**Enclosed delta robot packing cell**

**Who needs it and why**
- Mid-sized food firms that still fill cartons by hand at the end of the line.
- A guarded cell: a four-axis delta robot with a row gripper takes wrapped products from one conveyor and lays them in open cartons on another.

**What it must do**
- Carry 3 kg of product, besides the gripper.
- At least 30 pick-and-place cycles a minute, two shifts a day, repeating within 1 mm.
- Products are flat, up to 50 mm high, and arrive in loosely placed groups.
- Cartons are 400 mm wide (ISO 3394) and 180 mm high, up to 12 kg when full. End flaps arrive folded out; side flaps stand up and must be opened.
- Change over to cartons from 330 to 430 mm wide.
- A stop or power cut must not drop the products.

**What it joins**
- Both lines come from the right, parallel, 715 mm apart. Products arrive 880 mm above the floor, cartons 650 mm. Full cartons leave at the left.
- Supply 400/230 V, three phases, 4.4 kW at most; air at 6 bar.
- Tool flange ISO 9409-1-50-4-M6, for the customer's own grippers.

**Where it stands**
- Within 3.6 x 2.0 m of floor and 2.8 m of height.
- At most 1,200 kg. Staff roll it from line to line, and it then stands firm.
- Indoors, wiped down wet every day.
- Operators see the work and reach it from both long sides.

**Safety**
- Nobody can reach the moving robot: distances to ISO 13857 and ISO 13855.

**Business**
- 40 a year, built to order.
- A mid-priced machine: cost matters, but downtime matters more.
- The customer's own fitters look after it.

---

**What the lanes and the cycle ask of the robot**

The lanes are 715 mm apart, so I hang the robot between them, with the product lane 365 mm in front of its axis and the carton lane 350 mm behind. The working space is 1,100 mm across at most and 300 mm high.

Payload, gripper, platform, outer shaft and half the rods come to about 8.5 kg, an estimate. At 25 m/s² that is 213 N, plus 83 N of weight. If one 400 mm arm took it all, its shoulder would need 118 N m, and about 28 N m more for its own rotor and arm: 146 N m.

A 750 W servo on a 40:1 planetary reducer gives 90 N m rated, 150 N m peak and 3,000 / 40 = 75 rpm, or 450°/s. The elbow then moves at 3.1 m/s. Crossing takes 0.36 s, the long drop 0.22 s and the short lift 0.12 s. Both ways, with 0.3 s for gripping and releasing, a cycle takes 1.7 s, or 35 a minute.

**A door bay and a closed bay**

The robot works in a bay with a 1,360 mm opening on each long side. One door that wide would swing across the aisle, so each side has two 675 mm doors with 6 mm polycarbonate windows.

A separate control cabinet would take floor, and its cables would have to be unplugged at every move. Instead a 740 mm closed bay over the carton outfeed holds the controls, with doors at its end and the operator's station at the rear. The rear panel below them is whole: a 453 x 350 mm port there would make the carton belt's drive easier to reach, but the robot too.

**A frame the robot can push against**

The frame is welded from 100 x 100 x 3 mm stainless 304 tube. Bolted aluminium profile would go together faster, but its grooves hold dirt. Pushed with 213 N, the four posts of the door bay sway about 0.06 mm between sill and header (12EI/L³ each, L = 1,630 mm), feet and joints not counted.

Two 100 x 80 x 4 mm beams carry the robot. With an arm 30° up, the elbow's centre is at 2,150 mm and the beams' underside at 2,200 mm, which leaves about 35 mm over the rod ends. Beams as deep as the rails would leave about 15 mm.

**Stiff arms, and forearms that come off**

Each upper arm is milled from 40 mm 6061 plate. Cells are cut from one side, and a bonded, screwed lid makes it a closed box that resists twisting. At 375 N on the elbow (150 N m / 0.4 m) the section beside the hub sees about 13 MPa; stiffness sets the size, not strength. Polyurethane buffers on hardened pins meet a block 3° past each end of the range.

The forearms are 16 x 14 mm carbon tubes with open acetal cups on hardened balls. Closed rod ends would need tools to remove and would bend in a crash. Two springs at each end of a rod pair hold the cups on. Each is stretched by 26 mm at 1.4 N/mm, which gives 37 N.

**Turning the gripper from above**

A motor and reducer on the platform would add 2.4 kg to 8.5 kg, and take a motor cable across moving joints. So the fourth motor sits in the base and drives a telescopic shaft: a ball spline between two universal joints. It gives 12 N m rated and 20 N m peak; the spline takes 31 N m and the joints 45 N m.

At the low rim the shaft is √(550² + 1,032²) = 1,169 mm between crosses, 357 mm longer than at rest, and its buffer is met at 365 mm. The arms could drive past that, so a separate safe motion monitor must stop them first.

**Holding the load**

Six 60 mm cups at half a bar of vacuum hold about 140 N each. Three kilograms at 25 m/s² plus gravity need 104 N in all. The cups hang from three bars, each a vacuum zone. The ejector's valve is open without current and is fed ahead of the dump valve; non-return and latching valves keep the vacuum.

**Belts, stop and clamp**

Both belts slide on folded steel beds. Six full cartons drag 72 kg x 9.81 x 0.35 = 247 N, or 10 N m at the roller, against 20 N m rated. Rollers run in self-aligning bearings, and jack screws tension the belts.

A twin-rod cylinder puts a pad across the carton's path. A second, at 1.5 bar, pushes the carton against the front rail with 60 N. It rides on the rear rail, so it follows each change of width. Two rotary paddles open the side flaps. On cartons 330 mm wide they overlap the flaps by about 43 mm; paddles 30 mm shorter would overlap them by only about 13 mm. A camera in a cabinet over the product belt finds the products.

**Keeping hands out at the infeed**

Clear panels close the end round both conveyors. Products come through a slot 60 mm high, and the monitor keeps the gripper at least 850 mm from its mouth by limiting upstream travel to 270 mm. Cartons pass a light curtain of 40 mm resolution, at least 510 mm from the gripper. ISO 13855 then allows (510 − 208) / 1,600 = 0.189 s to stop.

**Processes for forty a year**

Sawn tube and laser-cut, folded sheet need no tooling. The robot's base is a 600 mm dish with three pillars. Milling it would start from about 97 kg of plate, so it is sand cast in A356 with 2° of draft, and only its working faces are machined. The robot's brackets and upper arms are milled; journals and spindles are turned. Servos, reducers, joints, spline, cylinders and control gear are bought.

**Cables, assembly and service**

Power and signal trunks run apart to two plugs on the base, so the head can be unplugged. One hose and one signal lead follow an arm down, and coil round the gripper's stem to allow for its turns.

The frame is welded first. The robot head is built on a bench, brought in through the front, lifted and held by three M16 bolts. The conveyors come in from the infeed end and drop into leg sockets, which give about 16 mm of height adjustment each way before the infeed panels go on. The base's lid is in three parts that slide out while the robot hangs.

**Check against the brief**
The changes asked for below are not yet drawn in the model that follows, and all of them hold up its release.

- Payload 3 kg at 30 cycles a minute: 35 calculated; to be tested, also for motor heating and for peak torque at the rim, where 150 N m leaves hardly any margin.
- Two shifts a day: not shown. In 16 hours 30 a minute make 28,800 cycles; the life of cups, reducers, spline and coiled hose has to be worked out.
- Repeating within 1 mm: 3 arcmin of backlash is 0.35 mm at the elbow; to be tested.
- Products 50 mm high: met, with 58 mm under the hood. The cups stop 63 mm above the carton belt, so thin products fall the last few centimetres in the first layer. They should be laid there, so a deeper work space over the carton lane has to be worked out.
- Loosely placed groups: the camera and the fourth axis correct for them; to be tested.
- Carton widths: met, 300 to 480 mm.
- Flaps: missed as drawn, and the paddles are still to be tested. The infeed tunnel lets a 200 mm flap lean only 27°, so it stands 358 mm above the belt, while a carried 50 mm product hangs at 303 mm. The product crosses only the front flap, so a plough after the tunnel must press that one down below the carried product. Its shape, and a mount that follows the carton's width, have to be worked out and tried with cartons.
- Full cartons of 12 kg: met, 10 N m of 20.
- Load held through a stop or power cut: to be tested.
- Lines: met, belts at 880 and 650 mm, 715 mm apart.
- Power: not shown. 3.45 kW of motors at an assumed 85 % is 4.1 kW, and the 24 V supply adds 0.3 kW. That is the whole 4.4 kW at rated duty, without the supply's own losses or the peaks. The draw must be measured, and the drives' power limited to stay within it. Air: met, ejector and flap openers are rated at 6 bar.
- Tool flange: met, four M6 on a 50 mm circle round a 31.5 mm recess.
- Space: met, 3,200 x 1,800 x 2,525 mm.
- Mass: met on an estimate of 880 kg; the finished cell may come nearer 1,000 kg. Any three of the six 400 kg casters carry 1,200 kg, and six screw feet take over at rest.
- Wet wiping: met for the surfaces, with neutral cleaners. Stainless, plastic and anodised surfaces suit it. Left bare, the aluminium of gripper, guide rails and conveyor plates would dull and pit, so it is anodised. The steel spline shaft is chrome plated against rust, and must still stay greased. The drive covers are open at the top, so the shoulder motors and their plugs are bought to IP65. Many other exposed parts, among them the belt motors, belt encoder, photo-eyes, light curtain, guard locks and stop buttons, have no such rating yet, and must be ordered with it. All this comes at some extra cost.
- View and access from both sides: met, a 1,360 mm opening with two windowed doors on each.
- Guarding: infeed to be tested; the stop must stay under 0.189 s. Missed elsewhere: the outfeed end is open. Panels across the middle posts must shut it off, with a tunnel that lets the lowered flap through to a muted light curtain, again at least 510 mm from the gripper. How they pass the conveyors, their legs and the hoses has to be worked out. The 200 mm gap under the sills and the end panels also lets an arm reach up inside, and needs a skirt. A slot more than 20 mm high asks for 850 mm, and the gripper comes within about 790 mm of the floor under the rear sill (350 mm across, 713 mm up), so the skirt must nearly touch the floor. Yet the cell sinks 25 mm when it goes onto its casters, and these must swivel: how the skirt makes way for them has to be worked out too.
- Upkeep by the customer's own fitters: rods come off by hand and the head unplugs, but repair times are still to be tried.
- Price: not costed.

design.py (build123d, millimetres) builds the pieces and their assembly, and ends with product, the parts list, where each made piece names the folder of its shop programs. Its other words: bodies: what moves as one, the first standing still; joins: how the copies of a body hold; joints: a tree, each at 0 in the pose drawn; stops: copies that meet at the end of a range; loops: pins that close a linkage; couples: gears, screws, belts and cables; springs: their two ends; cables: drawn only; order: each copy with the way it comes from, and how far; show: about six seconds of the product at work; yearly: how many are made in a year; spec: the ratings, loads, sizes and flows of such a product; drives: what moves each axis; tools: tool points with their payload. Part 1 of 7:

FILE: design.py
"""Enclosed delta robot packing cell: frame and guards, four-axis robot, row gripper, two conveyors, controls."""

import math
from contextlib import contextmanager
from typing import NamedTuple

from build123d import *


X, Y, Z = Vector(1, 0, 0), Vector(0, 1, 0), Vector(0, 0, 1)
FRONT, REAR = -1, 1
BASED = (Align.CENTER, Align.CENTER, Align.MIN)
PITCH = {3: 0.5, 4: 0.7, 5: 0.8, 6: 1, 8: 1.25, 10: 1.5, 12: 1.75, 16: 2}  # ISO 261 coarse
CLEAR = {3: 3.4, 4: 4.5, 5: 5.5, 6: 6.6, 8: 9, 10: 11, 16: 17.5}  # ISO 273 medium
G18, G18_PITCH, G18_CORE = 9.73, 0.907, 8.8  # ISO 228 G1/8
G12, G12_PITCH = 20.955, 1.814  # ISO 228 G1/2
BEARINGS = {"7004": (20, 42, 12, 27, 35), "2203": (17, 40, 16, 22.6, 33.5)}  # bore, outside, width, ring shoulders
SHAFT_PRESS, SEAT_PRESS, SEAT_SLIP = 0.01, 0.02, 0.03  # interference of the rings, k5 and N7; play of a floating ring, G7
PIN_PRESS, PIN_SLIP = 0.02, 0.05  # holes of m6 dowels: under size where they are driven in, over size where they slide
RIVET_NUT = {4: 6, 5: 7, 6: 9}  # holes of the rivet nuts that thin walls take
EDGE_BREAK = 0.3  # on both sides of the cut edges that a hand meets


def around(count, circle, start=0.0, z=0.0):
    """Points on a bolt circle."""
    turns = [math.radians(start + 360 * k / count) for k in range(count)]
    return [(circle / 2 * math.cos(a), circle / 2 * math.sin(a), z) for a in turns]


def corners(x, y, z=0.0):
    return [(sx * x, sy * y, z) for sx in (-1, 1) for sy in (-1, 1)]


# ---- Frame
LENGTH, DEPTH, HEIGHT = 2200, 1640, 2380
TUBE, TUBE_WALL, TUBE_R = 100, 3, 4
SIDE = DEPTH / 2  # the front and rear faces
INNER = SIDE - TUBE
BAY = 740  # the closed bay, over its posts
OPENING = LENGTH - TUBE - BAY  # between the posts of the door bay
POST_Z, SILL_Z, MID_Z, RAIL_Z = 150, 300, 1290, 2180
TOP_Z = RAIL_Z + TUBE
ROBOT_BEAM_H = 80  # flush with the rails' tops; the elbows pass under the beams until their buffers are squeezed
PAD = (130, 100, 40)  # robot pads
PAD_Z = TOP_Z - ROBOT_BEAM_H - PAD[2]

# ---- Robot
ROBOT_X = BAY + OPENING / 2
ARM_TURN = 77  # the first arm's bearing from +x
SHOULDER_R, SHOULDER_Z = 200, 1950
UPPER_ARM, FOREARM = 400, 920
PLATFORM_R, PLATFORM_Z = 60, 1160
BALL_SPAN, BALL_D = 90, 16
ARM_UP, ARM_DOWN, OVERRUN = 30, 100, 3  # from level; the buffers meet past the range
SPAN = math.hypot(SHOULDER_R - PLATFORM_R, SHOULDER_Z - PLATFORM_Z)
ARM_DROP = 90 + math.degrees(math.atan2(SHOULDER_R - PLATFORM_R, SHOULDER_Z - PLATFORM_Z)
                             - math.acos((UPPER_ARM**2 + SPAN**2 - FOREARM**2) / (2 * UPPER_ARM * SPAN)))

# Base casting, from its underside
BASE_Z, BASE_R, BASE_FLOOR, BASE_SPOT, BASE_RIM, RIM_WALL = 2060, 300, 18, 16, 70, 14
PILLAR_CIRCLE, PILLAR_TURN, PILLAR_D, PILLAR_NECK, SPOT_D, WRIST_SPOT_D = 520, 30, 50, 46, 18, 72
PILLAR_H = PAD_Z - BASE_Z
PILLARS = around(3, PILLAR_CIRCLE, PILLAR_TURN)
CAST_DRAFT, CAST_R, RIB, RIB_H = 2, 4, 12, 40
LID_T, LID_SEAM, LID_SCREWS = 5, 0.4, around(6, 2 * BASE_R - RIM_WALL - 2.5, 0)
GASKET_FREE, GASKET_T = 3, 2  # soft foam, squeezed by a third
CABLE_WAY, CABLE_WAY_L, CABLE_POCKET, CABLE_POCKET_Y = 16, 40, (20, 19, 18.5), -67  # from the base through each bracket into its cover
HOSE_OFFSET, RELEASE_AT = -85, (78, -45)  # the hose's way beside the first arm; brake release button
HAT_D, HAT_H, HAT_WALL, HAT_FLANGE, HAT_SCREWS = 122, 165, 3, 5, around(6, 136, 0)
SOCKETS = [(-190, -60, 0), (-190, 20, 0)]  # power and signal connectors on the lid
BOARD, BOARD_AT, BOARD_HOLES, BOARD_UP = (100, 60, 1.6), (160, -70), corners(45, 25), 12
# No lead fits a socket of another kind: supply JST VH 2 poles, drives XH 4, button XH 3, brakes XH 2.
BOARD_PLUGS = {"supply": (-28, 22), "drives": (-3, 22), "button": (24, 22), 1: (-24, -22), 2: (0, -22), 3: (24, -22)}  # 1 to 3: the brakes

# Shoulder, in its own frame: x out along a level arm, y down, z along the axis from the arm's middle
ARM_W, HUB_R, HUB_POCKET, HUB_WEB, ARM_ROOT, ARM_TIP = 40, 52, 66, 15, 32, 12
ARM_WALL, ARM_FLOOR, ARM_CELLS = 4, 3, ((88, 174), (184, 270), (280, 366))
ARM_LID_X, ARM_LID_T, ARM_LID_SCREWS = (76, 378), 2, [(x, 0, 0) for x in (82, 179, 275, 372)]  # the lid makes the arm a closed box
OUTPUT_D, OUTPUT_Z = 63, ARM_W / 2 - 3  # reducer output flange, ISO 9409-1-50-7-M6
ARM_PILOT = OUTPUT_D + 0.04
OUTPUT_HOLES = around(8, 50, 0)  # the first takes the dowel
ARM_DOWEL_IN = 10  # the dowel is pressed into the bare arm, and slides into the flange
REDUCER_PILOT, REDUCER_FLANGE, REDUCER_L, REDUCER_SEAT = 90, 118, 118, 30  # size 90 planetary reducer
REDUCER_HOLES = around(8, 109, 22.5)
BRACKET_W, BRACKET_T, BRACKET_UP, BRACKET_DOWN = 140, 20, BASE_Z - SHOULDER_Z, 82
BRACKET_Z = OUTPUT_Z + REDUCER_SEAT - BRACKET_T
BRACKET_BEVEL = 40  # along the underside of bracket and cover: the centre shaft clears it at a lean of 45 degrees
BRACKET_SCREWS, BRACKET_DOWELS = (-56, -20, 20, 56), (-38, 38)
COVER_L, COVER_H, COVER_T = 318, 110, 2  # the drive cover is open at the top, and the motor stands in free air
COVER_PLAY = 0.15  # off the bracket's edges, for the cover's powder coat; the screws draw the cover's free sides in
COVER_SCREWS = (-12, 28)  # down each edge of the bracket
OVAL_VENT, OVAL_VENT_Z = (90, 36), 100
STOP_Z, STOP_T, STOP_HEAD, STOP_DOWN = -70, 20, 26, 50  # stop bracket
BLOCK_W, BLOCK_FOOT, BLOCK_H, BLOCK_T = 88, 72, 64, 48  # stop block
BLOCK_SCREWS, BLOCK_SEAT, BLOCK_DOWELS = (-16, 16), 45, (-33, 33)
ANVIL_TURN = 65  # the buffers meet the block on faces that point at the axis
BUFFER_CIRCLE, BUFFER_D, BUFFER_L, STOP_PIN, STOP_PIN_IN, LUG_W = 156, 40, 28, 16, 32, 36
BUFFER_MEETS = ANVIL_TURN - math.degrees(math.asin(BUFFER_D / BUFFER_CIRCLE))
BUFFER_TURNS = (BUFFER_MEETS - ARM_DOWN - OVERRUN, 180 - BUFFER_MEETS + ARM_UP + OVERRUN)
BUFFERS = [around(1, BUFFER_CIRCLE, turn, -ARM_W / 2)[0] for turn in BUFFER_TURNS]


class Servo(NamedTuple):
    flange: float
    pilot: float
    circle: float
    screw: int
    shaft: float
    out: float
    stator: float
    brake: float
    rotor: float


SHOULDER_SERVO = Servo(flange=80, pilot=70, circle=90, screw=6, shaft=19, out=35, stator=110, brake=38, rotor=44)
WRIST_SERVO = Servo(flange=60, pilot=50, circle=70, screw=5, shaft=14, out=30, stator=88, brake=0, rotor=30)
ENCODER_L, SERVO_FLANGE_T = 22, 8
WRIST_REDUCER_L, WRIST_PILOT, WRIST_HOLES = 90, 40, around(4, 52, 45)  # size 60 planetary reducer

# Forearms
STUD_REACH = (BALL_SPAN - ARM_W) / 2
ROD_D, ROD_BORE, ROD_END_L, ROD_END_D, ROD_SPIGOT, ROD_HEAD_R = 16, 14, 66, 20, 30, 15
LINER_D, LINER_BACK, LINER_MOUTH = 20, 9.5, 2  # open cups: the straight mouth takes the rod's force, the springs hold them on
LINER_PRESS, BALL_PLAY = 0.06, 0.03  # a liner's cup closes by its interference, which comes off the ball with the play
PIN_AT, PIN_D, PIN_L, SPRING_AT = 55, 8, 52, 19
BUSH_D, BUSH_L, BUSH_ROOT, BUSH_GROOVE, BUSH_SLIT = 10, 7, 7.5, 2, 1.6  # each spring's hook lies in a slit bush that turns on the pin
BUSH_BORE, BUSH_PLAY, PIN_END = 6, 0.1, 6.8
SPRING_D, SPRING_WIRE, SPRING_COILS, SPRING_FREE = 11, 1.5, 36, 73
HOOK_REACH = (BUSH_ROOT + SPRING_WIRE) / 2  # each hook bears on the far side of its bush
SPRING_L = BALL_SPAN + 2 * HOOK_REACH

# Centre shaft
UPPER_CROSS_Z, LOWER_CROSS_Z = 2022, 1210
FORK_D, FORK_GAP, FORK_EAR, FORK_DEEP, CROSS_PIN = 32, 19, 12, 18, 6  # universal joints to DIN 808, 32 x 68
YOKE_L, YOKE_BORE, YOKE_SEAT = 34, 16, 16
KEY, KEY_L, KEY_DEEP = 5, 12, 3  # DIN 6885; the keys clock the forks, the clamp hubs carry the torque
KEY_AT = YOKE_L - YOKE_SEAT / 2  # from a cross
YOKE_PIN, YOKE_PIN_L = 4, 30  # ISO 8752; a spring pin through each hub takes the force of the buffers
SPLINE_D, SPLINE_BALL, SPLINE_NUT_D, SPLINE_NUT_L = 13.6, 3, 23, 40  # ball spline size 15
SLEEVE_Z, SLEEVE_D, SLEEVE_L, SLEEVE_SOCKET, SLEEVE_NECK, SLEEVE_WEB = 1700, 34, 144, 45, (29, 14), 3
SHAFT_D, SHAFT_BORE, TUBE_YOKE_L, TUBE_YOKE_FLOOR = 30, 27, 30, 4
SHAFT_TUBE_Z = LOWER_CROSS_Z + YOKE_L + TUBE_YOKE_FLOOR
LIFT_BUFFER, DROP_BUFFER, LIFT_SQUEEZE = (32, 48), (25, 45), 36  # cellular, they give three quarters of their length
PLUG_L, PLUG_WASHER = 8, 3
NUT_SEAT = SLEEVE_L - SPLINE_NUT_L
# The arms use their whole range only toward the rim of the work space, 1100 across, from 80 above to 220 below the drawn pose.
# The motion monitor knows the tool's place and speed apart from the controller, and stops the drives while they can still brake
# short of the telescope's buffers and of a lean of 38 degrees. The buffers take what is left if the brakes are late.
SHAFT_IN = UPPER_CROSS_Z - YOKE_L - LIFT_BUFFER[1] - SLEEVE_Z - SLEEVE_L
SPLINE_END_Z = SHAFT_TUBE_Z + SHAFT_IN + LIFT_SQUEEZE + PLUG_WASHER + PLUG_L
SPLINE_L = UPPER_CROSS_Z - YOKE_L + YOKE_SEAT - SPLINE_END_Z
SHAFT_OUT = SLEEVE_Z + NUT_SEAT - SLEEVE_WEB - SPLINE_END_Z - DROP_BUFFER[1]

# Platform, from the plane of its balls
PLATFORM_T, PLATFORM_HUB, PLATFORM_DEEP = 18, 30, 22
TOOL_BORE, TOOL_SEAT, TOOL_BEARING_W = BEARINGS["7004"][:3]  # a pair, back to back
SEAT_L = PLATFORM_T / 2 + PLATFORM_DEEP
SPACER_L = SEAT_L - 2 * TOOL_BEARING_W
FLANGE_Z, FLANGE_D, FLANGE_T, FLANGE_RECESS, RECESS_L = 1124, 63, 13, 31.5, 4  # ISO 9409-1-50-4-M6
FLANGE_HOLES, FLANGE_PIN = around(4, 50, 0), around(1, 50, 45)

# Gripper
STEM_D, STEM_L, STEM_FLANGE, STEM_SCREWS = 36, 88, 7, around(4, 50, 45)
GRIPPER_T, CUP_X, CUP_Y = 5, (-118, 0, 118), 80
BAR_W, BAR_L, BAR_H, BAR_WAIST, BAR_SCREW_Y, GALLERY_Z = 40, 204, 31, 18, 45, 13
CUP_D, CUP_LIP, CUP_H, LIP_H = 46, 60, 67, 14
POSTS, POST_D, POST_L = corners(59, CUP_Y), 14, 64
STRIPPER = (315, 240, 2)
EJECTOR, EJECTOR_X, EJECTOR_SCREW_Y = (50, 76, 40), 72, 26


class Section(NamedTuple):
    w: float
    h: float
    wall: float
    r: float


FRAME_TUBE, STEP_TUBE = Section(TUBE, TUBE, TUBE_WALL, TUBE_R), Section(TUBE, 50, TUBE_WALL, TUBE_R)
ROBOT_TUBE = Section(TUBE, ROBOT_BEAM_H, 4, 5)
LEG_TUBE, SLEEVE_TUBE = Section(30, 60, 3, 4), Section(40, 70, 4, 5)
TIE_TUBE, GANTRY_TUBE = Section(22, 30, 2, 3), Section(50, 50, 3, 4)
HEADER_TUBE = GANTRY_TUBE  # behind each fascia; it carries the doors' top pivots and the guard locks

# ---- Feet, panels and roof
FOOT_PLATE, FOOT_PLATE_T, FOOT_AT, CASTER_AT = 175, 20, {"Foot plate": 130, "Left foot plate": 150}, TUBE / 2
FOOT_Z = POST_Z - FOOT_PLATE_T
STEP_Z, STEP_END = 550, -80  # the raised rails under the product conveyor
SKIN, PANEL_T, CAP_T = 1.5, 2, 3
BAY_W = BAY - 2 * TUBE
BAY_X = TUBE + BAY_W / 2
FIXING, FIXING_FLANGE, EDGE_FLANGE = TUBE / 2, 62, 25  # panels are screwed from inside on the tubes' middle
PANEL_GAP, SHIM_D = 3, 18  # all round; shim packs at the screws take up what the welded openings vary
SEAL_W, SEAL_T, SEAL_AT = 6, 4, 19  # foam tape round the hatches of the closed bay, and pile strip, which slides, round its doors
STUD_HEADS = {5: (12, GASKET_T), 8: (21, 3)}  # projection weld screws
STUD_HEAD_D, STUD_HEAD = STUD_HEADS[5]
BIG_WASHER = (5.3, 15, 1.2)  # ISO 7093 M5
HATCH_SCREWS, FASCIA_SCREWS, END_SCREWS, ROOF_SCREWS = (-170, 170), (-600, -200, 200, 600), (-550, 0, 550), (-550, 0, 550)
FASCIA_Z, FASCIA_SOLE, SOLE_SCREWS = 1930, 45, (-560, 560)
RECESS_X, RECESS_Z, RECESS_DEEP, RECESS_RISE = (171, 565), (449, 794), 130, 41
AIR_Z, AIR_SLOT, AIR_SLOT_X = 667, (72, 42), 82
AIR_INLET_X, AIR_INLET_Z = 420, 1050  # in the rear panel
ROOF_H, ROOF_LIP = HEIGHT - TOP_Z - SKIN, 30
ROOF_HALF = SIDE - ROOF_H
ROOF_SHEET_SCREWS = [(x, side * (ROOF_HALF - 17), 0) for x in (-450, 0, 450) for side in (-1, 1)]

# ---- Doors
DOOR_GAP, DOOR_MEET, DOOR_T, DOOR_PLAY = 3, 1.5, 25, 0.5
DOOR_W, DOOR_H = OPENING / 2 - DOOR_GAP - DOOR_MEET, FASCIA_Z - SILL_Z - 2 * DOOR_GAP - DOOR_PLAY
END_DOOR_W, END_DOOR_H = INNER - DOOR_GAP - DOOR_MEET, RAIL_Z - MID_Z - 2 * DOOR_GAP - DOOR_PLAY
PIVOT_IN, PIVOT_BACK, PIVOT_D, PIVOT_L, PIVOT_BOSS, PIVOT_SHIM = 22, 11, 8, 20, 12, 1.5  # shim packs set each door in its opening
DOOR_OPENS, STAY_DOOR, STAY_SILL = 95, (170, 2), (330, 30)  # a slotted stay stops each door; its pins, from the pivot
STAY_W, STAY_T, STAY_PIN, STAY_Y, STAY_PLAY = 20, 3, 8, SKIN + 5, 0.4
STAY_PAD, STAY_WAVE = 1.6, 0.7  # on the sill's pin a wave washer presses a nylon one on the stay, and holds the door where it is left
WINDOW_X, WINDOW_Y, WINDOW_CUT, WINDOW_CUT_ANGLE, WINDOW_R = (70, 597), (77, 1549), 250, 30, 40
PANE_T, PANE_LAP, PANE_FRAME_T, STUD_Y = 6, 22, 3, range(125, 1501, 275)
HANDLE_D, HANDLE_Y, HANDLE_IN, HANDLE_OUT = 30, (135, 1492), 50, 65
STANDOFF_T, STANDOFF_H, STANDOFF_SCREWS = 15, 145, (-32, 32)
DOOR_TUBE, DOOR_FRAME_X, DOOR_FRAME_Y = Section(15, 30, SKIN, 3), (32, 649), (39, 1587)  # a closed frame round the pane keeps each door from twisting
LOCK_X, LOCK_L, LOCK_H, LOCK_SCREWS = 110, 90, 28, (-32, 32)  # each door has a guard lock at its head and its foot; from the doors' meeting line
KEY_LOCK_HOLE, KEY_LOCK_FLATS = 22.5, 20.2  # the usual flatted cut-out of a quarter-turn lock
BAY_LOCK, KEEPER_W, KEEPER_T, KEEPER_END, KEEPER_H = (135, 70), 16, 5, 105, 32  # key locks in the bay's floor hook the bay doors

# ---- Stop buttons and lamp
BUTTON_Z, BUTTON_W, BUTTON_BOX, BUTTON_LEDGE, BUTTON_LIP = 1280, 68, (68, 53), 24, 10
BUTTON_FOOT, BUTTON_SCREWS = 92, (-20, 20)  # long enough for a driver to pass under the box
BUTTON_CABLE_Z, POST_CABLE_Z = 1305, 2100
LAMP_OUT, LAMP_Z, LAMP_FOOT, LAMP_SCREWS = 66, 2252, 74, around(3, 56, 0)


# ---- Conveyors, each in its own frame: x from the drive roller to the tail, y to the drive's side
class Conveyor(NamedTuple):
    name: str
    drive: tuple  # the drive roller's middle
    way: int  # from there to the tail, along the cell's x
    length: float
    half: float
    roller: float
    belt: float
    motor: tuple
    cover: tuple  # nose, top, back, bottom


CARTON = Conveyor("Carton", (70, 350, 608), 1, 2895, 290, 80, 510, (120, -160), (58, 50, 190, 212))
PRODUCT = Conveyor("Product", (3040, -365, 848), -1, 2560, 185, 60, 300, (160, -120), (39, 35, 254, 221))
BELT_T, CROWN, CROWN_L, SHELL_WALL, ROLLER_GAP = 2, 0.4, 60, 4, 6
SIDE_W, PLATE_T, BED_T = 30, 20, 2
SPIGOT_L, SPIGOT_COLLAR, SPIGOT_PRESS, SHELL_BORED = 25, 2, 0.08, 0.5  # the journals are pressed into the bored ends of the shell
TAKE_UP, SLACKEN, TAIL_BACK, TAIL_NOSE = 30, 4, 56, 30  # a tail plate's travel each way; its ends, from the roller's skin and middle
JACK_L, JACK_GAP, JACK_THREAD, JACK_SCREW_L, JACK_Z = 60, 10, 22, 60, 8
PULLEY_D, PULLEY_BORE, PULLEY_AT, PULLEY_L, DRIVE_BELT_W = 54.6, 16, 5, 36, 20  # HTD 8M, 22 teeth
BELT_COVER_DEEP, COVER_FOOT, COVER_NOSE = 68, 152, 75
GEAR_MOTOR, GEAR_SCREWS, GEAR_PILOT, GEAR_SLIDE = 80, corners(33, 33), 34, 10  # the motor slides in slots to tension its belt
ENCODER_SCREWS = around(4, 62, 0)
STANDS = (BAY - TUBE / 2, LENGTH - TUBE / 2)
LEG_L, LEG_UP, LEG_SCREWS, TIE_UP, SOCKET_L, SOCKET_FOOT = 238, 20, (20, 45), 137, 100, (96, 70, 10)
GUIDE_X, GUIDE_Z, GUIDE_W, GUIDE_H, GUIDE_GROOVES = (815, 2965), 735, 20, 60, (-16, 0, 16)
GUIDE_RODS = {FRONT: (1080, 1610, 2140, 2680), REAR: (1080, 1610, 2060, 2680)}  # the rear ones pass the frame's post
CARTON_W, CARTON_PLAY = 400, 10  # set for ISO 3394 cartons; guides and pushers adjust from 300 to 480
GUIDE_IN = CARTON.half - GUIDE_W - (CARTON_W + CARTON_PLAY) / 2
GREEN_END, GREEN_H, GREEN_SCREWS = 2720, 14, (900, 1750, 2600)
GREEN_SUNK, GREEN_SLIDE = 6, 7  # the middle screw locates a strip; with heat it slides under the outer ones
GUIDE_ROD_D, GUIDE_ROD_Z, GUIDE_ROD_OUT, GUIDE_ARM_D, GUIDE_ARM_L, GUIDE_ARM_X = 14, (565, 762), 30, 12, 160, -17
HOLDER_SCREWS = (-19, 19)
PUSHER_X, PUSHER_STROKE, PUSHER_Z, PUSHER_IN = 930, 125, 655, 57  # the carton stop
# The clamp rides on the rear guide rail and pushes through a notch in it, level with the front rail; its stroke ends just inside the carton's width
CLAMP_X, CLAMP_STROKE, CLAMP_SQUEEZE, CLAMP_NOTCH, CLAMP_SCREWS = 1180, 20, 2, (104, 34), (-64, 64)
CARTON_EYES, PRODUCT_EYE_X = (1010, 2500, 2780), 935  # at the stop, at the flap opener and at the infeed
GANTRY_X, GANTRY_Z, GANTRY_PLATE, GANTRY_SCREWS = 2370, (570, 1200), (110, 76, 6), corners(42, 24)
GANTRY_BEAM_Z, GANTRY_BEAM_T, GANTRY_SLOT_Z = (1140, 1205), 10, 1165
FLAP_Y, FLAP_Z, FLAP_D, FLAP_L, PADDLE_DOWN, PADDLE_TIP = 130, 1112, 54, 82, 124, 48
GUIDE_BAR = (24, 30)
GUIDE_BARS = {  # from, to, screws
    "Side guide": (1690, 2290, (1760, 1960, 2260)), "Upper guide": (1730, 1990, (1760, 1960)),
    "Infeed guide": (2770, 3060, (2800, 2940)), "End block": (895, 975, (910, 960)),
}
GUIDE_BAR_HOLES, TIE_HOLES, SIDE_HOLE = {"Side guide": (1785,), "Upper guide": (1840, 1895)}, (285, 375), 6
RETURN_X, RETURN_D = 1753, 25
CONTROLLER_X, CONTROLLER_PLATE, CONTROLLER_BOX, CONTROLLER_WINDOW = 2724, (85, 675, 842), (142, 677, 798), (54, 82, 740)
CONTROLLER_W, CONTROLLER_BOX_SCREWS = 80, [(x, y - 3, 0) for x, y, _ in corners(34, 50)]
GLAND_HOLE, GLANDS_Z = 16, (765, 740, 715)  # mains, run signal, motor

# ---- Side cabinet
CABINET_X, CABINET_H, CABINET_DOOR_T, CABINET_LIP, TUNNEL = (2325, 2745), 740, 20, 20, (330, 60)
CABINET_W, CABINET_D = CABINET_X[1] - CABINET_X[0], 2 * PRODUCT.half
CABINET_SCREWS, CABINET_HINGES, CABINET_LOCK = (-120, 120), (80, 350, 620), (128, 372)
SHELF_Z, SHELF, SHELF_STUDS = 520, (300, 290), (-110, 110)

# ---- Guards of the infeed end
# Clear panels close the end round both conveyors. Products come through the side cabinet's slot and a hood, and the motion monitor
# keeps the gripper 850 from that slot's mouth (ISO 13857): the tool goes 270 upstream at most. Cartons come through a light curtain
# and a tunnel, 510 from the gripper (ISO 13855, for a stop in 0.19 s).
GUARD_T, GUARD_GAP, GUARD_LAP, GUARD_Z, GUARD_HOLE = PANE_T, 3, 42, (210, 1240), 8
GUARD_FACE = LENGTH + STUD_HEAD + GUARD_T
HOSE_NOTCH = (682, (520, 556))
GUARD_STUDS = {  # along the cell's y and z, by what they are welded to
    "mid rail": [(y, 1215) for y in (-650, -340, -40, 350, 690)], "low rail": [(y, 250) for y in (-650, -40, 690)], "step rail": [(-105, 525)],
    **{post: [(side * (INNER + GUARD_LAP / 2), z) for z in (570, 895)] for post, side in (("front post", FRONT), ("rear post", REAR))},
}
INFILL_GAP = {PRODUCT: 4, CARTON: 15}  # under each belt's return run, which sags
INFILL_STUDS = {
    PRODUCT: {"low rail": [(-510, 250), (-180, 250)], "step rail": [(-510, 525), (-180, 525)]},
    CARTON: {"low rail": [(y, z) for y in (120, 580) for z in (228, 282)]},
}
CARTON_TUNNEL_T, CARTON_TUNNEL_Z, CARTON_TUNNEL_SCREWS = 5, (590, 1070), (2228, 2293)  # the cartons' tunnel
CURTAIN, CURTAIN_Y, CURTAIN_SCREWS, BEAMS, BEAM_D = (15, 30, 440), 10, (-210, 210), range(665, 1056, 30), 10
CURTAIN_X, CURTAIN_Z = GANTRY_X + (GANTRY_TUBE.h + CURTAIN[0]) / 2, (BEAMS[0] + BEAMS[-1]) / 2

# ---- Controls in the closed bay
MOUNT, MOUNT_Z, MOUNT_LIP, MOUNT_TUBE = (1200, 720), 1690, 25, TIE_TUBE
MOUNT_HAT = MOUNT_TUBE.h + PANEL_T - STUD_HEADS[8][1]  # its ends sit on four studs, its middle on two tubes that stiffen the partition
MOUNT_TUBES, MOUNT_TUBE_SCREWS = (-240, 240), (-325, -215, -45, 120, 325)
MOUNT_STUDS = corners(MOUNT[0] / 2 + 14, 300)
DEVICES = {  # width, height, depth; places on the mounting plate
    "Shoulder drive": ((55, 170, 175), [(-530, 190), (-450, 190), (-370, 190)]),
    "Wrist drive": ((45, 170, 150), [(-295, 190)]),
    "Inverter": ((72, 145, 135), [(-160, 190)]),
    "Robot controller": ((240, 170, 110), [(50, 190)]),
    "Braking resistor": ((40, 170, 30), [(285 + 55 * k, 190) for k in range(4)]),
    "Mains filter": ((85, 130, 55), [(540, 190)]),
}
DIN_L, DIN_Y, STRIP_Y, DIN_SCREWS = 1100, -130, -280, (-535, -270, 0, 270, 535)
DIN_GEAR = {  # width, height, depth; places on the two top-hat rails
    "Residual current breaker": ((72, 85, 72), [(485, DIN_Y)]), "Circuit breaker": ((72, 85, 72), [(408, DIN_Y)]), "Control breaker": ((36, 85, 72), [(350, DIN_Y)]),
    "Contactor": ((45, 85, 100), [(295, DIN_Y), (245, DIN_Y)]), "Power supply": ((82, 125, 125), [(171, DIN_Y)]), "Safety relay": ((68, 99, 114), [(85, DIN_Y)]),
    "Motion monitor": ((45, 99, 114), [(18, DIN_Y)]), "PLC": ((150, 90, 80), [(-95, DIN_Y)]), "Network switch": ((30, 100, 75), [(-205, DIN_Y)]),
    "Fuse unit": ((45, 90, 115), [(-260, DIN_Y)]),
    "Shoulder breaker": ((36, 85, 72), [(-505 + 38 * k, DIN_Y) for k in range(3)]), "Branch breaker": ((36, 85, 72), [(-391 + 38 * k, DIN_Y) for k in range(3)]),
    "Terminal strip": ((230, 50, 45), [(390, STRIP_Y), (130, STRIP_Y), (-390, STRIP_Y), (-130, STRIP_Y)]),
}
# The operator's station on the rear hatch, from the middle of the opening's foot
TOUCH_PANEL, TOUCH_PANEL_Y = (260, 200), 390
ISOLATOR_AT, INLET_AT, INLET_HOLE, INLET_SCREWS, HATCH_EARTH = (-70, 110, 0), (70, 110, 0), 56, corners(30, 30), (0, 60, SKIN)
PILOT_D, PILOT_DEEP, ESCAPE_AT = 22, 40, (665, 1400)  # IEC 60947-5-1 size 22; an escape button at each side, inside the cell
PILOTS = {name: (44 * k - 110, 220, 0) for k, name in enumerate(("Start button", "Cycle stop button", "Reset button", "Door button", "Mode switch", "Pendant socket"))}
ENTRY, ENTRY_HOLES, ENTRY_SCREWS = (250, 40), [(-108 + 24 * k, 0, 0) for k in range(10)], [(-137, 0, 0), (137, 0, 0)]
FLOOR_ENTRY_X, FLOOR_ENTRIES, WALL_ENTRY = 560, (-60, -370), (-65, 2120)
FAN, FAN_AT, VENT_AT = 125, (300, -480), (480, 2110)
VALVES, VALVES_AT, EARTH_AT = (80, 220, 70), (480, 380), (580, 460)
AIR_BLOCK = (40, 70, 40)
AIR_GEAR = {"Valve terminal": (VALVES, VALVES_AT), "Air distributor": (AIR_BLOCK, (390, 280)), "Clamp regulator": (AIR_BLOCK, (390, 440))}  # under the bay's floor
STRAP_DOOR, STRAP_FLOOR = (50, 150, SKIN), (180, 640)  # earth studs of the bay doors
TRAY, TRAY_X, TRAY_Z = (290, 40), (920, 1130), 2215
CHANNEL, CHANNEL_X = (44, 44), (750, 2300)  # along the product conveyor


# ================================================================ Features


def holes(mouths, way, d, depth):
    """Round holes that start at the mouths and go along way."""
    with Locations(*[Plane(mouth, z_dir=way) for mouth in mouths]):
        Cylinder(d / 2, depth, align=BASED, mode=Mode.SUBTRACT)


def tapped(mouths, way, d, depth):
    """Blind threads, with their core holes three pitches deeper."""
    holes(mouths, way, d, depth)
    holes(mouths, way, round(d - PITCH[d], 1), depth + 3 * PITCH[d])


def rounds(feet, way, d, length):
    """Round bosses that stand on the feet."""
    with Locations(*[Plane(foot, z_dir=way) for foot in feet]):
        Cylinder(d / 2, length, align=BASED)


def block(x, y, z, mode=Mode.ADD):
    """A box between two values on each axis."""
    with Locations((sum(x) / 2, sum(y) / 2, sum(z) / 2)):
        Box(abs(x[1] - x[0]), abs(y[1] - y[0]), abs(z[1] - z[0]), mode=mode)


def outline(points):
    """A closed sketch through (x, y) corners; (x, y, r) rounds that corner."""
    with BuildSketch() as sketch:
        with BuildLine():
            Polyline(*[p[:2] for p in points], close=True)
        make_face()
        for p in points:
            if len(p) > 2:
                fillet(sketch.vertices().sort_by_distance((p[0], p[1], 0))[0], p[2])
    return sketch.sketch


def turned(profile, mode=Mode.ADD):
    """Revolves (radius, z) corners about z."""
    revolve(Plane.XZ * outline(profile), Axis.Z, mode=mode)


def ring(bore, outside, z0, z1, mode=Mode.ADD):
    turned([(bore / 2, z0), (outside / 2, z0), (outside / 2, z1), (bore / 2, z1)], mode)


def at_z(points, z):
    return [(p[0], p[1], z) for p in points]


def swung(points, turn):
    """Points turned about z."""
    return [tuple(Vector(p).rotate(Axis.Z, turn)) for p in points]


def thread(mouths, way, d, length, male=False, pitch=None):
    return [{"male": male, "d": d, "pitch": pitch or PITCH[d], "from": list(m), "to": list(Vector(m) + way * length)} for m in mouths]


# ================================================================ Standard parts

CAP_HEAD = {3: (5.5, 2.5), 4: (7, 3), 5: (8.5, 4), 6: (10, 5), 8: (13, 6), 10: (16, 8), 16: (24, 14)}  # diameter, key
BUTTON_HEAD = {3: (5.7, 1.65, 2), 4: (7.6, 2.2, 2.5), 5: (9.5, 2.75, 3), 6: (10.5, 3.3, 4)}  # diameter, height, key
HEXAGON = {5: 8, 8: 13, 16: 24, 22: 27}


def hexagon(across, z, height, mode=Mode.ADD):
    with BuildSketch(Plane.XY.offset(z)) as sketch:
        RegularPolygon(across / 2, 6, major_radius=False)
    extrude(sketch.sketch, height, mode=mode)


def make_cap_screw(d, length):
    head, key = CAP_HEAD[d]
    with BuildPart() as screw:
        turned([(0, -length), (0.4 * d, -length), (d / 2, 0.1 * d - length), (d / 2, 0), (head / 2, 0), (head / 2, d), (0, d)])
        hexagon(key, 0.45 * d, d, Mode.SUBTRACT)
    return screw.part


def make_button_screw(d, length):
    head, high, key = BUTTON_HEAD[d]
    with BuildPart() as screw:
        turned([(0, -length), (0.4 * d, -length), (d / 2, 0.1 * d - length), (d / 2, 0), (head / 2, 0), (head / 2, 0.25 * high), (0.28 * head, high), (0, high)])
        hexagon(key, 0.4 * high, high, Mode.SUBTRACT)
    return screw.part


def make_set_screw(d, length):
    with BuildPart() as screw:
        turned([(0, -length), (0.4 * d, -length), (d / 2, 0.1 * d - length), (d / 2, 0), (0, 0)])
        hexagon(d / 2, -d / 2, d / 2, Mode.SUBTRACT)
    return screw.part


def make_nut(d, high):
    with BuildPart() as nut:
        hexagon(HEXAGON[d], 0, high)
        holes([(0, 0, 0)], Z, d, high)
    return nut.part


def make_lock_nut(d, high):
    with BuildPart() as nut:
        add(make_nut(d, high))
        ring(d, 1.4 * d, high, high + 0.3 * d)
    return nut.part


def make_rivet_nut(d, wall):
    """As set, from its flush rim: the bulb lies behind the wall, the thread of 1.25 d behind the bulb."""
    r, neck = RIVET_NUT[d] / 2, wall + 2
    with BuildPart() as nut:
        turned([(d / 2 + 0.2, 0), (r, 0), (r, -wall), (r + 1, -wall), (r + 1, -neck), (r, -neck), (r, -neck - 1.25 * d),
                (d / 2, -neck - 1.25 * d), (d / 2, -neck), (d / 2 + 0.2, -neck)])
    return nut.part


def make_ring(bore, outside, high):
    with BuildPart() as part:
        ring(bore, outside, 0, high)
    return part.part


def make_dowel(d, length):
    with BuildPart() as pin:
        Cylinder(d / 2, length, align=BASED)
        chamfer(pin.edges().filter_by(GeomType.CIRCLE), 0.1 * d)
    return pin.part


def make_inner_ring(size):
    bore, _, width, shoulder, _ = BEARINGS[size]
    return make_ring(bore, shoulder, width)


def make_outer_ring(size):
    _, outside, width, shoulder, lip = BEARINGS[size]
    with BuildPart() as part:
        turned([(shoulder / 2 + 0.05, 0.3), (lip / 2, 0.3), (lip / 2, 0), (outside / 2, 0), (outside / 2, width),
                (lip / 2, width), (lip / 2, width - 0.3), (shoulder / 2 + 0.05, width - 0.3)])
    return part.part


def make_key(w, length):
    """DIN 6885 form A, lying along z with its back on x = 0."""
    with BuildPart() as key:
        with BuildSketch(Plane.YZ):
            SlotOverall(length, w, rotation=90)
        extrude(amount=w)
    return key.part


def keyway(d, z):
    """A key's seat on the +x side of a shaft, and the hole for the hub's pin across it."""
    with Locations((d / 2 - KEY_DEEP, 0, z)):
        add(make_key(KEY, KEY_L), mode=Mode.SUBTRACT)
    holes([(0, -d / 2, z)], Y, YOKE_PIN, d)


def make_yoke_pin():
    """As driven in."""
    r = YOKE_PIN / 2 + PIN_PRESS
    with BuildPart() as pin:
        turned([(1.2, 0), (r - 0.2, 0), (r, 0.8), (r, YOKE_PIN_L - 0.8), (r - 0.2, YOKE_PIN_L), (1.2, YOKE_PIN_L)])
    return pin.part


GROMMET_HOLE, GROMMET_BORE, SMALL_GROMMET = 26, 20, 12


def make_grommet(wall, hole=GROMMET_HOLE):
    r, bore = hole / 2, (hole - GROMMET_HOLE + GROMMET_BORE) / 2
    with BuildPart() as grommet:
        turned([(bore, -2), (r + 0.7, -2), (r + 0.7, 0), (r, 0), (r, wall), (r + 3, wall), (r + 3, wall + 2), (bore, wall + 2)])
    return grommet.part


# ================================================================ Tube and sheet


def tube(section, length, edge=EDGE_BREAK):
    """Box tube along x, its ends deburred inside and out."""
    w, h, wall, r = section
    with BuildSketch(Plane.YZ) as sketch:
        RectangleRounded(w, h, r)
        RectangleRounded(w - 2 * wall, h - 2 * wall, r - wall, mode=Mode.SUBTRACT)
    bar = extrude(sketch.sketch, length)
    if edge:
        chamfer(bar.edges().filter_by(Axis.X, reverse=True), edge)


def break_edges(sheet, t, size, wanted=lambda edge: True):
    """Chamfers a sheet where its cut faces meet its two sides; a size of 0 leaves it as cut."""
    if size:
        cut = sheet.faces().filter_by(lambda face: 2 * face.area < t * sum(edge.length for edge in face.edges()))
        sides = {edge for face in sheet.faces() - cut for edge in face.edges()}
        chamfer([edge for face in cut for edge in face.edges() if edge in sides and wanted(edge)], size)


def flange(a, b, out, t, leg, angle=90, up=Z, edge=0):
    """Folds a flange up from the sheet's edge a to b, on an inside radius of t; leg is its outside length, edge the break of its cut edges.
    Gives a, b, out and up of its far edge."""
    turn, r = math.radians(angle), 2 * t
    straight = leg - r * math.tan(turn / 2)
    on = lambda radius, share, more=0: (radius * math.sin(turn * share) + more * math.cos(turn), r - radius * math.cos(turn * share) + more * math.sin(turn))
    with BuildSketch() as section:
        with BuildLine():
            ThreePointArc(on(r, 0), on(r, 0.5), on(r, 1))
            Polyline(on(r, 1), on(r, 1, straight), on(t, 1, straight), on(t, 1))
            ThreePointArc(on(t, 1), on(t, 0.5), on(t, 0))
            Line(on(t, 0), on(r, 0))
        make_face()
    a, b = Vector(a), Vector(b)
    with BuildPart() as fold:
        extrude(Plane(a, x_dir=out, z_dir=out.cross(up)) * section.sketch, (b - a).length, dir=(b - a).normalized())
        break_edges(fold, t, edge, lambda cut: (cut.center() - a).dot(out) > edge)
    add(fold.part)
    reach = out * on(r, 1, straight)[0] + up * on(r, 1, straight)[1]
    return a + reach, b + reach, out * math.cos(turn) + up * math.sin(turn), up * math.cos(turn) - out * math.sin(turn)


def tray(points, t, legs, angles=None, edge=0):
    """A sheet on z = 0 with outside corners at points (counter-clockwise) and a flange of legs[k] after corner k; 0 is none."""
    count, angles = len(points), angles or [90] * len(points)
    points = [Vector(*p) for p in points]
    outs = [(points[(k + 1) % count] - points[k]).normalized().cross(Z) for k in range(count)]
    levels = [out.dot(p) - bool(leg) * 2 * t * math.tan(math.radians(angle / 2)) for out, p, leg, angle in zip(outs, points, legs, angles)]
    flat = [(outs[k].cross(Z) * levels[k - 1] - outs[k - 1].cross(Z) * levels[k]) / outs[k - 1].cross(outs[k]).Z for k in range(count)]
    base = extrude(outline([(p.X, p.Y) for p in flat]), t, dir=Z)
    if not all(legs):
        break_edges(base, t, edge, lambda cut: all(level - out.dot(cut.center()) > t for out, level, leg in zip(outs, levels, legs) if leg))
    reliefs = [t * (outs[k - 1].dot(outs[k]) > 0.1) for k in range(count)]  # flanges stop short of a blunt corner
    ends = [(flat[k] + Z.cross(outs[k]) * reliefs[k], flat[(k + 1) % count] - Z.cross(outs[k]) * reliefs[(k + 1) % count]) for k in range(count)]
    return [flange(*ends[k], outs[k], t, legs[k], angles[k], edge=edge) if legs[k] else None for k in range(count)]


def pan(x, y, t, bottom=0, right=0, top=0, left=0, angles=None, edge=0):
    return tray([(x[0], y[0]), (x[1], y[0]), (x[1], y[1]), (x[0], y[1])], t, [bottom, right, top, left], angles, edge)


def flange_back(edge, t, leg):
    """A further flange on a far edge, folded the other way."""
    a, b, out, up = edge
    return flange(a + up * t, b + up * t, out, t, leg, up=-up)


def slots(centres, length, w, depth, turn=0):
    with BuildSketch() as sketch:
        with Locations(*[c[:2] for c in centres]):
            SlotOverall(length, w, rotation=turn)
    extrude(sketch.sketch, depth, mode=Mode.SUBTRACT)


def window(x, y, depth, r=3):
    extrude(outline([(x[0], y[0], r), (x[1], y[0], r), (x[1], y[1], r), (x[0], y[1], r)]), depth, dir=Z, mode=Mode.SUBTRACT)


def both(size, middle=0.0):
    return middle - size / 2, middle + size / 2


# ================================================================ Frame

HALF = TUBE / 2
PIVOT_Y = HALF - PIVOT_BACK  # from a rail's middle


def make_tube(section, length):
    with BuildPart() as part:
        tube(section, length)
    return part.part


def make_post():
    return make_tube(FRAME_TUBE, RAIL_Z - POST_Z)


def make_button_post():
    with BuildPart() as post:
        tube(FRAME_TUBE, RAIL_Z - POST_Z)
        holes([(BUTTON_Z - BUTTON_FOOT + 14 - POST_Z, y, HALF) for y in BUTTON_SCREWS], -Z, RIVET_NUT[5], TUBE_WALL)
        holes([(BUTTON_CABLE_Z - POST_Z, 0, HALF)], -Z, SMALL_GROMMET, TUBE_WALL)
        holes([(POST_CABLE_Z - POST_Z, 0, -HALF)], Z, SMALL_GROMMET, TUBE_WALL)
    return post.part


def make_top_rail():
    with BuildPart() as rail:
        tube(FRAME_TUBE, LENGTH - 2 * CAP_T)
        fixings = [BAY_X + x for x in HATCH_SCREWS] + [ROBOT_X + x for x in FASCIA_SCREWS]
        holes([(x - CAP_T, 0, -HALF) for x in fixings], Z, RIVET_NUT[6], TUBE_WALL)
        holes([(BAY_X - CAP_T, 30, -HALF), (BAY_X - CAP_T, -30, -HALF)], Z, SMALL_GROMMET, TUBE_WALL)  # vent and cable way
    return rail.part


def make_cross_rail():
    return make_tube(FRAME_TUBE, 2 * INNER)


END_PIVOTS = (DOOR_GAP + PIVOT_IN, 2 * INNER - DOOR_GAP - PIVOT_IN)
LATCH_SCREWS = (-30, 30)


def make_left_top_rail():
    with BuildPart() as rail:
        tube(FRAME_TUBE, 2 * INNER)
        holes([(INNER + y, 0, HALF) for y in ROOF_SCREWS], -Z, RIVET_NUT[6], TUBE_WALL)
        holes([(x, PIVOT_Y, -HALF) for x in END_PIVOTS], Z, RIVET_NUT[6], TUBE_WALL)
    return rail.part


def make_left_mid_rail():
    with BuildPart() as rail:
        tube(FRAME_TUBE, 2 * INNER)
        holes([(x, PIVOT_Y, HALF) for x in END_PIVOTS], -Z, RIVET_NUT[6], TUBE_WALL)
        holes([(INNER + x, 0, HALF) for x in LATCH_SCREWS], -Z, RIVET_NUT[4], TUBE_WALL)
    return rail.part


def make_right_top_rail():
    with BuildPart() as rail:
        tube(FRAME_TUBE, 2 * INNER)
        holes([(INNER + y, 0, HALF) for y in ROOF_SCREWS], -Z, RIVET_NUT[6], TUBE_WALL)
        holes([(INNER + y, 0, -HALF) for y in END_SCREWS], Z, RIVET_NUT[6], TUBE_WALL)
    return rail.part


def make_right_mid_rail():
    with BuildPart() as rail:
        tube(FRAME_TUBE, 2 * INNER)
        holes([(INNER + y, 0, HALF) for y in END_SCREWS], -Z, RIVET_NUT[6], TUBE_WALL)
    return rail.part


def make_bay_rail():
    with BuildPart() as rail:
        tube(FRAME_TUBE, BAY_W)
        holes([(BAY_W / 2 + x, -PANEL_T, HALF) for x in HATCH_SCREWS], -Z, RIVET_NUT[6], TUBE_WALL)
    return rail.part


def make_sill():
    with BuildPart() as sill:
        tube(FRAME_TUBE, OPENING)
        holes([(x, -PIVOT_Y, HALF) for x in (DOOR_GAP + PIVOT_IN, OPENING - DOOR_GAP - PIVOT_IN)], -Z, RIVET_NUT[6], TUBE_WALL)
        holes([(OPENING / 2 + x, z - HALF, HALF) for x, _, z in INTERLOCK_SCREWS], -Z, RIVET_NUT[5], TUBE_WALL)
    return sill.part


PIVOT_X, LOCK_Z = OPENING / 2 - DOOR_GAP - PIVOT_IN, 36  # in the fascia's frame
TOP_PIVOTS = [(x, SKIN, PIVOT_BACK) for x in (-PIVOT_X, PIVOT_X)]
INTERLOCK_SCREWS = [(side * LOCK_X + x, SKIN, LOCK_Z) for side in (-1, 1) for x in LOCK_SCREWS]
HEADER_SCREWS = INTERLOCK_SCREWS + [(x, SKIN, LOCK_Z) for x in SOLE_SCREWS]
HEADER_AT = Vector(-OPENING / 2, SKIN + HEADER_TUBE.w / 2, SKIN + HEADER_TUBE.h / 2)


def make_header():
    with BuildPart() as header:
        tube(HEADER_TUBE, OPENING)
        for d, mouths in ((6, TOP_PIVOTS), (5, HEADER_SCREWS)):
            holes([Vector(p) - HEADER_AT for p in mouths], Y, RIVET_NUT[d], HEADER_TUBE.wall)
    return header.part


def make_robot_beam():
    return make_tube(ROBOT_TUBE, OPENING)


def make_step_rail():
    return make_tube(STEP_TUBE, INNER + STEP_END)


def make_step_post():
    return make_tube(FRAME_TUBE, STEP_Z - STEP_TUBE.h - SILL_Z)


def make_robot_pad():
    with BuildPart() as pad:
        Box(*PAD, align=BASED)
        holes([(0, 0, 0)], Z, 16, PAD[2])
    return pad.part


def foot_plate(foot):
    with BuildPart() as plate:
        block((0, FOOT_PLATE), (0, FOOT_PLATE), (0, FOOT_PLATE_T))
        fillet(plate.edges().filter_by(Axis.Z), TUBE_R)
        holes([(CASTER_AT, CASTER_AT, 0)], Z, 16, FOOT_PLATE_T)
        holes([(foot, foot, 0)], Z, 16, FOOT_PLATE_T)
    return plate.part


def make_foot_plate():
    return foot_plate(FOOT_AT["Foot plate"])


def make_left_foot_plate():
    return foot_plate(FOOT_AT["Left foot plate"])


def make_rail_cap():
    with BuildPart() as cap:
        with BuildSketch():
            RectangleRounded(TUBE, TUBE, TUBE_R)
        extrude(amount=CAP_T)
    return cap.part


def make_lamp_bracket():
    """Closes the top rail, and carries the lamp on its ledge."""
    ledge, out, r = LAMP_Z - RAIL_Z - HALF, LAMP_OUT + CAP_T, LAMP_FOOT / 2
    with BuildPart() as bracket:
        pan(both(TUBE), (-HALF, ledge), CAP_T, top=out + r + 1)
        with BuildSketch(Plane.XZ.offset(-HALF)) as plan:
            add(outline([(-HALF, 0), (HALF, 0), (HALF, 20), (r, 20 + HALF - r), (r, out), (-r, out), (-r, 20 + HALF - r), (-HALF, 20)]))
            with Locations((0, out)):
                Circle(r)
        extrude(amount=TUBE, mode=Mode.INTERSECT)
        holes([(-x, ledge, out + z) for x, z, _ in LAMP_SCREWS], -Y, RIVET_NUT[4], CAP_T)
        holes([(0, ledge, out)], -Y, 10, CAP_T)
        holes([(0, -5, 0)], Z, SMALL_GROMMET, CAP_T)
    return bracket.part


def make_lamp_filler():
    with BuildPart() as cap:
        block(both(TUBE), (0, TOP_Z - LAMP_Z + 2 * CAP_T - 7), (0, CAP_T))
    return cap.part


CASTER_WHEEL, CASTER_TRAIL, CASTER_DROP = 75, 24, 67
CASTER_RIVETS = ((-40, -30), (-51, -29), (-40, -44))

def make_caster_fork():
    with BuildPart() as fork:
        turned([(0, 20), (8, 20), (8, 0), (28, 0), (30, -3), (30, -10), (0, -10)])
        cheek = outline([(27, -10), (27, -40, 20), (8 - CASTER_TRAIL, -CASTER_DROP - 17, 10), (-CASTER_TRAIL - 24, -48), (-88, -38), (-88, -20), (-45, -20), (-30, -10)])
        for side in (-1, 1):
            extrude(Plane.XZ.offset(-16 * side) * cheek, 4, dir=Y * side)
            rounds([(x, 20 * side, z) for x, z in CASTER_RIVETS], Y * side, 7, 1.5)
            rounds([(-CASTER_TRAIL, 20 * side, -CASTER_DROP)], Y * side, 14, 3)
        block((-30, 27), (-20, 20), (-14, -10))
        block((-96, -55), (-20, 20), (-24, -20))  # brake pedal
        rounds([(-CASTER_TRAIL, -20, -CASTER_DROP)], Y, 10, 40)
    return fork.part


def make_caster_wheel():
    r = CASTER_WHEEL / 2
    with BuildPart() as wheel:
        turned([(5.1, -15.5), (12, -15.5), (12, -12.5), (r, -12.5, 5), (r, 12.5, 5), (12, 12.5), (12, 15.5), (5.1, 15.5)])
    return wheel.part


def make_foot_spindle():
    with BuildPart() as spindle:
        turned([(0, 34), (40, 34), (40, 37), (12, 40), (8, 40), (8, 190), (0, 190)])
        hexagon(HEXAGON[16], 39, 13)
    return spindle.part


def make_foot_pad():
    with BuildPart() as pad:
        turned([(0, 0), (50, 0, 3), (50, 27), (43, 34), (0, 34)])
    return pad.part


# ================================================================ Panels and roof; x across, y up, z into the cell


def make_front_panel(edge=EDGE_BREAK):
    """Seen from inside, x runs against the cell's."""
    with BuildPart() as panel:
        block(both(BAY_W + 1), (0, MID_Z - POST_Z), (0, PANEL_T))
        window((BAY_X - RECESS_X[1], BAY_X - RECESS_X[0]), [z - POST_Z for z in RECESS_Z], PANEL_T, 2)
        break_edges(panel, PANEL_T, edge)
    return panel.part


def make_rear_panel(edge=EDGE_BREAK):
    with BuildPart() as panel:
        block(both(BAY_W + 1), (0, MID_Z - POST_Z), (0, PANEL_T))
        break_edges(panel, PANEL_T, edge)
        holes([(AIR_INLET_X - BAY_X, AIR_INLET_Z - POST_Z, 0)], Z, 28.5, PANEL_T)
    return panel.part


RECESS_W, RECESS_H = RECESS_X[1] - RECESS_X[0], RECESS_Z[1] - RECESS_Z[0]
AIR_SCREWS, AIR_ELBOWS = [(0, -16, 0), (0, 16, 0)], (-92, 58)


def make_air_recess(edge=EDGE_BREAK):
    """From the lower edge of its back wall; z runs to the front."""
    deep, half = RECESS_DEEP - PANEL_T + SKIN, RECESS_W / 2 + SKIN
    slope = math.degrees(math.atan2(deep, RECESS_RISE))
    air = AIR_Z - RECESS_Z[0] - RECESS_RISE + SKIN
    with BuildPart() as recess:
        pan((-half, half), (0, RECESS_H - RECESS_RISE + 2 * SKIN), SKIN, math.hypot(deep, RECESS_RISE), deep, deep, deep, [slope, 90, 90, 90])
        start = 2 * SKIN * math.tan(math.radians(slope / 2))
        for x in (-half, half - SKIN):
            extrude(Plane.YZ.offset(x) * outline([(start, 3 * SKIN), (start, deep), (-RECESS_RISE, deep), (0, 3 * SKIN)]), SKIN, dir=X)
        slots([(-AIR_SLOT_X, air), (AIR_SLOT_X, air)], *AIR_SLOT, SKIN)
        break_edges(recess, SKIN, edge, lambda cut: cut.center().Z < 2 * SKIN and abs(cut.center().Y - air) < AIR_SLOT[1])  # the slots; its other edges are welded
        holes([(x, air + y, 0) for x, y, _ in AIR_SCREWS], Z, CLEAR[5], SKIN)
    return recess.part


def make_air_unit():
    """Filter regulator with gauge and two elbows; z is up from its ports, the wall lies at y = 50."""
    with BuildPart() as unit:
        Box(54, 54, 76)
        chamfer(unit.edges().filter_by(Axis.Z), 7)
        turned([(0, 30), (20, 30), (20, 46), (17, 46), (17, 88), (14, 92), (0, 92)])
        turned([(0, -30), (23, -30), (23, -126), (17, -134), (9, -134), (9, -158), (0, -158)])
        rounds([(0, -20, 0)], -Y, 40, 30)
        rounds([(x, -27, z) for x, z, _ in corners(16, 30)], -Y, 6, 1.5)  # screw heads
        block((-8, 8), (-31, -20), (-55, -38))
        block((-14, 14), (20, 50), (-26, 26))
        rounds([(-62, 0, 0)], X, 24, 40)
        rounds([(-100, 0, 0)], X, 16, 160)
        rounds([(x, -8, 0) for x in AIR_ELBOWS], Y, 17, 70)
        holes([(x, 50, z) for x, z, _ in AIR_SCREWS], -Y, 5, 12)
    return unit.part


def screwed_panel(w, xs):
    """From the foot of its opening."""
    low, top = PANEL_GAP, RAIL_Z - MID_Z - PANEL_GAP
    pan(both(w - 2 * PANEL_GAP), (low, top), SKIN, FIXING_FLANGE, EDGE_FLANGE, FIXING_FLANGE, EDGE_FLANGE)
    holes([(x, top, FIXING) for x in xs], -Y, CLEAR[6], SKIN)
    holes([(x, low, FIXING) for x in xs], Y, CLEAR[6], SKIN)


def seal_tape(x, y):
    """Tape round the flanges of a pan."""
    z = (SEAL_AT, SEAL_AT + SEAL_W)
    block((x[0] - SEAL_T, x[1] + SEAL_T), (y[0] - SEAL_T, y[1] + SEAL_T), z)
    block(x, y, z, Mode.SUBTRACT)


def make_hatch():
    with BuildPart() as hatch:
        screwed_panel(BAY_W, HATCH_SCREWS)
    return hatch.part


def make_control_hatch():
    with BuildPart() as hatch:
        screwed_panel(BAY_W, HATCH_SCREWS)
        window(both(TOUCH_PANEL[0]), both(TOUCH_PANEL[1], TOUCH_PANEL_Y), SKIN, 1)
        holes(PILOTS.values(), Z, PILOT_D + 0.3, SKIN)
        for x, y, _ in (ISOLATOR_AT, INLET_AT):
            holes([(x, y, 0)], Z, INLET_HOLE, SKIN)
            holes([(x + u, y + v, 0) for u, v, _ in INLET_SCREWS], Z, RIVET_NUT[4], SKIN)
    return hatch.part


def make_hatch_seal():
    with BuildPart() as seal:
        seal_tape(both(BAY_W - 2 * PANEL_GAP), (PANEL_GAP, RAIL_Z - MID_Z - PANEL_GAP))
    return seal.part


def make_end_panel():
    with BuildPart() as panel:
        screwed_panel(2 * INNER, END_SCREWS)
    return panel.part


def make_fascia(edge=EDGE_BREAK):
    """Its sole lies under the header."""
    top = RAIL_Z - FASCIA_Z - PANEL_GAP
    with BuildPart() as fascia:
        pan(both(OPENING - 2 * PANEL_GAP), (0, top), SKIN, bottom=FASCIA_SOLE, top=FIXING_FLANGE)
        break_edges(fascia, SKIN, edge)
        holes([(x, top, FIXING) for x in FASCIA_SCREWS], -Y, CLEAR[6], SKIN)
        holes(TOP_PIVOTS, -Y, PIVOT_D + 0.5, SKIN)
        holes(HEADER_SCREWS, -Y, CLEAR[5], SKIN)
    return fascia.part


def entry_cutout(x, y, t, turn=0):
    """The opening and the two fixing holes of a cable entry plate."""
    w, h = (ENTRY[1] - 12, ENTRY[0]) if turn else (ENTRY[0], ENTRY[1] - 12)
    window(both(w, x), both(h, y), t)
    holes([(x + u, y + v, 0) for u, v, _ in swung(ENTRY_SCREWS, turn)], Z, RIVET_NUT[4], t)


def key_lock_cutout(x, y, t):
    with BuildSketch() as sketch:
        with Locations((x, y)):
            Circle(KEY_LOCK_HOLE / 2)
            Rectangle(KEY_LOCK_HOLE + 1, KEY_LOCK_FLATS, mode=Mode.INTERSECT)
    extrude(sketch.sketch, t, mode=Mode.SUBTRACT)


def ears(size):
    return [(0, side * (size[1] / 2 + 8), 0) for side in (-1, 1)]


def make_bay_floor(edge=EDGE_BREAK):
    """z runs down; x is the cell's, y against it."""
    with BuildPart() as floor:
        pan(both(BAY_W), both(2 * (INNER - PANEL_T)), PANEL_T, *[EDGE_FLANGE] * 4, edge=edge)
        for y in FLOOR_ENTRIES:
            entry_cutout(FLOOR_ENTRY_X - BAY_X, -y, PANEL_T, 90)
        break_edges(floor, PANEL_T, edge, lambda cut: abs(cut.center().X + BAY_X - FLOOR_ENTRY_X) < ENTRY[1] and not cut.is_closed)
        window(both(FAN, FAN_AT[0] - BAY_X), both(FAN, -FAN_AT[1]), PANEL_T, 1)
        holes([(x - BAY_X, v - y, 0) for size, (x, y) in AIR_GEAR.values() for _, v, _ in ears(size)], Z, RIVET_NUT[4], PANEL_T)
        for side in (FRONT, REAR):
            key_lock_cutout(BAY_LOCK[0] - BAY_X, side * BAY_LOCK[1], PANEL_T)
    return floor.part


def make_bay_ceiling():
    """Bedded on the top rails in polyurethane sealant."""
    with BuildPart() as ceiling:
        Box(BAY_W + 2 * EDGE_FLANGE, 2 * (INNER + EDGE_FLANGE), SKIN, align=BASED)
    return ceiling.part


def make_partition():
    """z runs into the closed bay; x is against the cell's y."""
    with BuildPart() as wall:
        pan(both(2 * INNER), (0, RAIL_Z - MID_Z), PANEL_T, *[EDGE_FLANGE] * 4)
        entry_cutout(-WALL_ENTRY[0], WALL_ENTRY[1] - MID_Z, PANEL_T)
        window(both(FAN, -VENT_AT[0]), both(60, VENT_AT[1] - MID_Z), PANEL_T, 1)
        holes([(side * ESCAPE_AT[0], ESCAPE_AT[1] - MID_Z, 0) for side in (FRONT, REAR)], Z, PILOT_D + 0.3, PANEL_T)
    return wall.part


def make_roof_gable(edge=EDGE_BREAK):
    with BuildPart() as gable:
        tray([(-SIDE, 0), (SIDE, 0), (ROOF_HALF, ROOF_H), (-ROOF_HALF, ROOF_H)], SKIN, [0] * 4)
        block((-SIDE, SIDE), (0, 2 * SKIN), (0, SKIN), Mode.SUBTRACT)
        break_edges(gable, SKIN, edge, lambda cut: cut.center().Y > 3 * SKIN)
        flange((-INNER - 70, 2 * SKIN, 0), (INNER + 70, 2 * SKIN, 0), -Y, SKIN, FIXING_FLANGE, edge=edge)
        holes([(x, 0, FIXING) for x in ROOF_SCREWS], Y, CLEAR[6], SKIN)
    return gable.part


def make_roof_bevel(edge=EDGE_BREAK):
    """From its top edge: y runs to the cell's middle, z down."""
    half = LENGTH / 2 - SKIN
    with BuildPart() as bevel:
        pan((-half, half), (0, ROOF_LIP), SKIN, bottom=ROOF_H * math.sqrt(2) - SKIN, angles=[45] * 4)
        break_edges(bevel, SKIN, edge, lambda cut: abs(cut.center().X) < half - SKIN)  # its ends are welded to the gables
        holes([(side * LENGTH / 4 + x, ROOF_HALF - y, 0) for x, y, _ in ROOF_SHEET_SCREWS if y > 0 for side in (-1, 1)], Z, 3.3, SKIN)
    return bevel.part
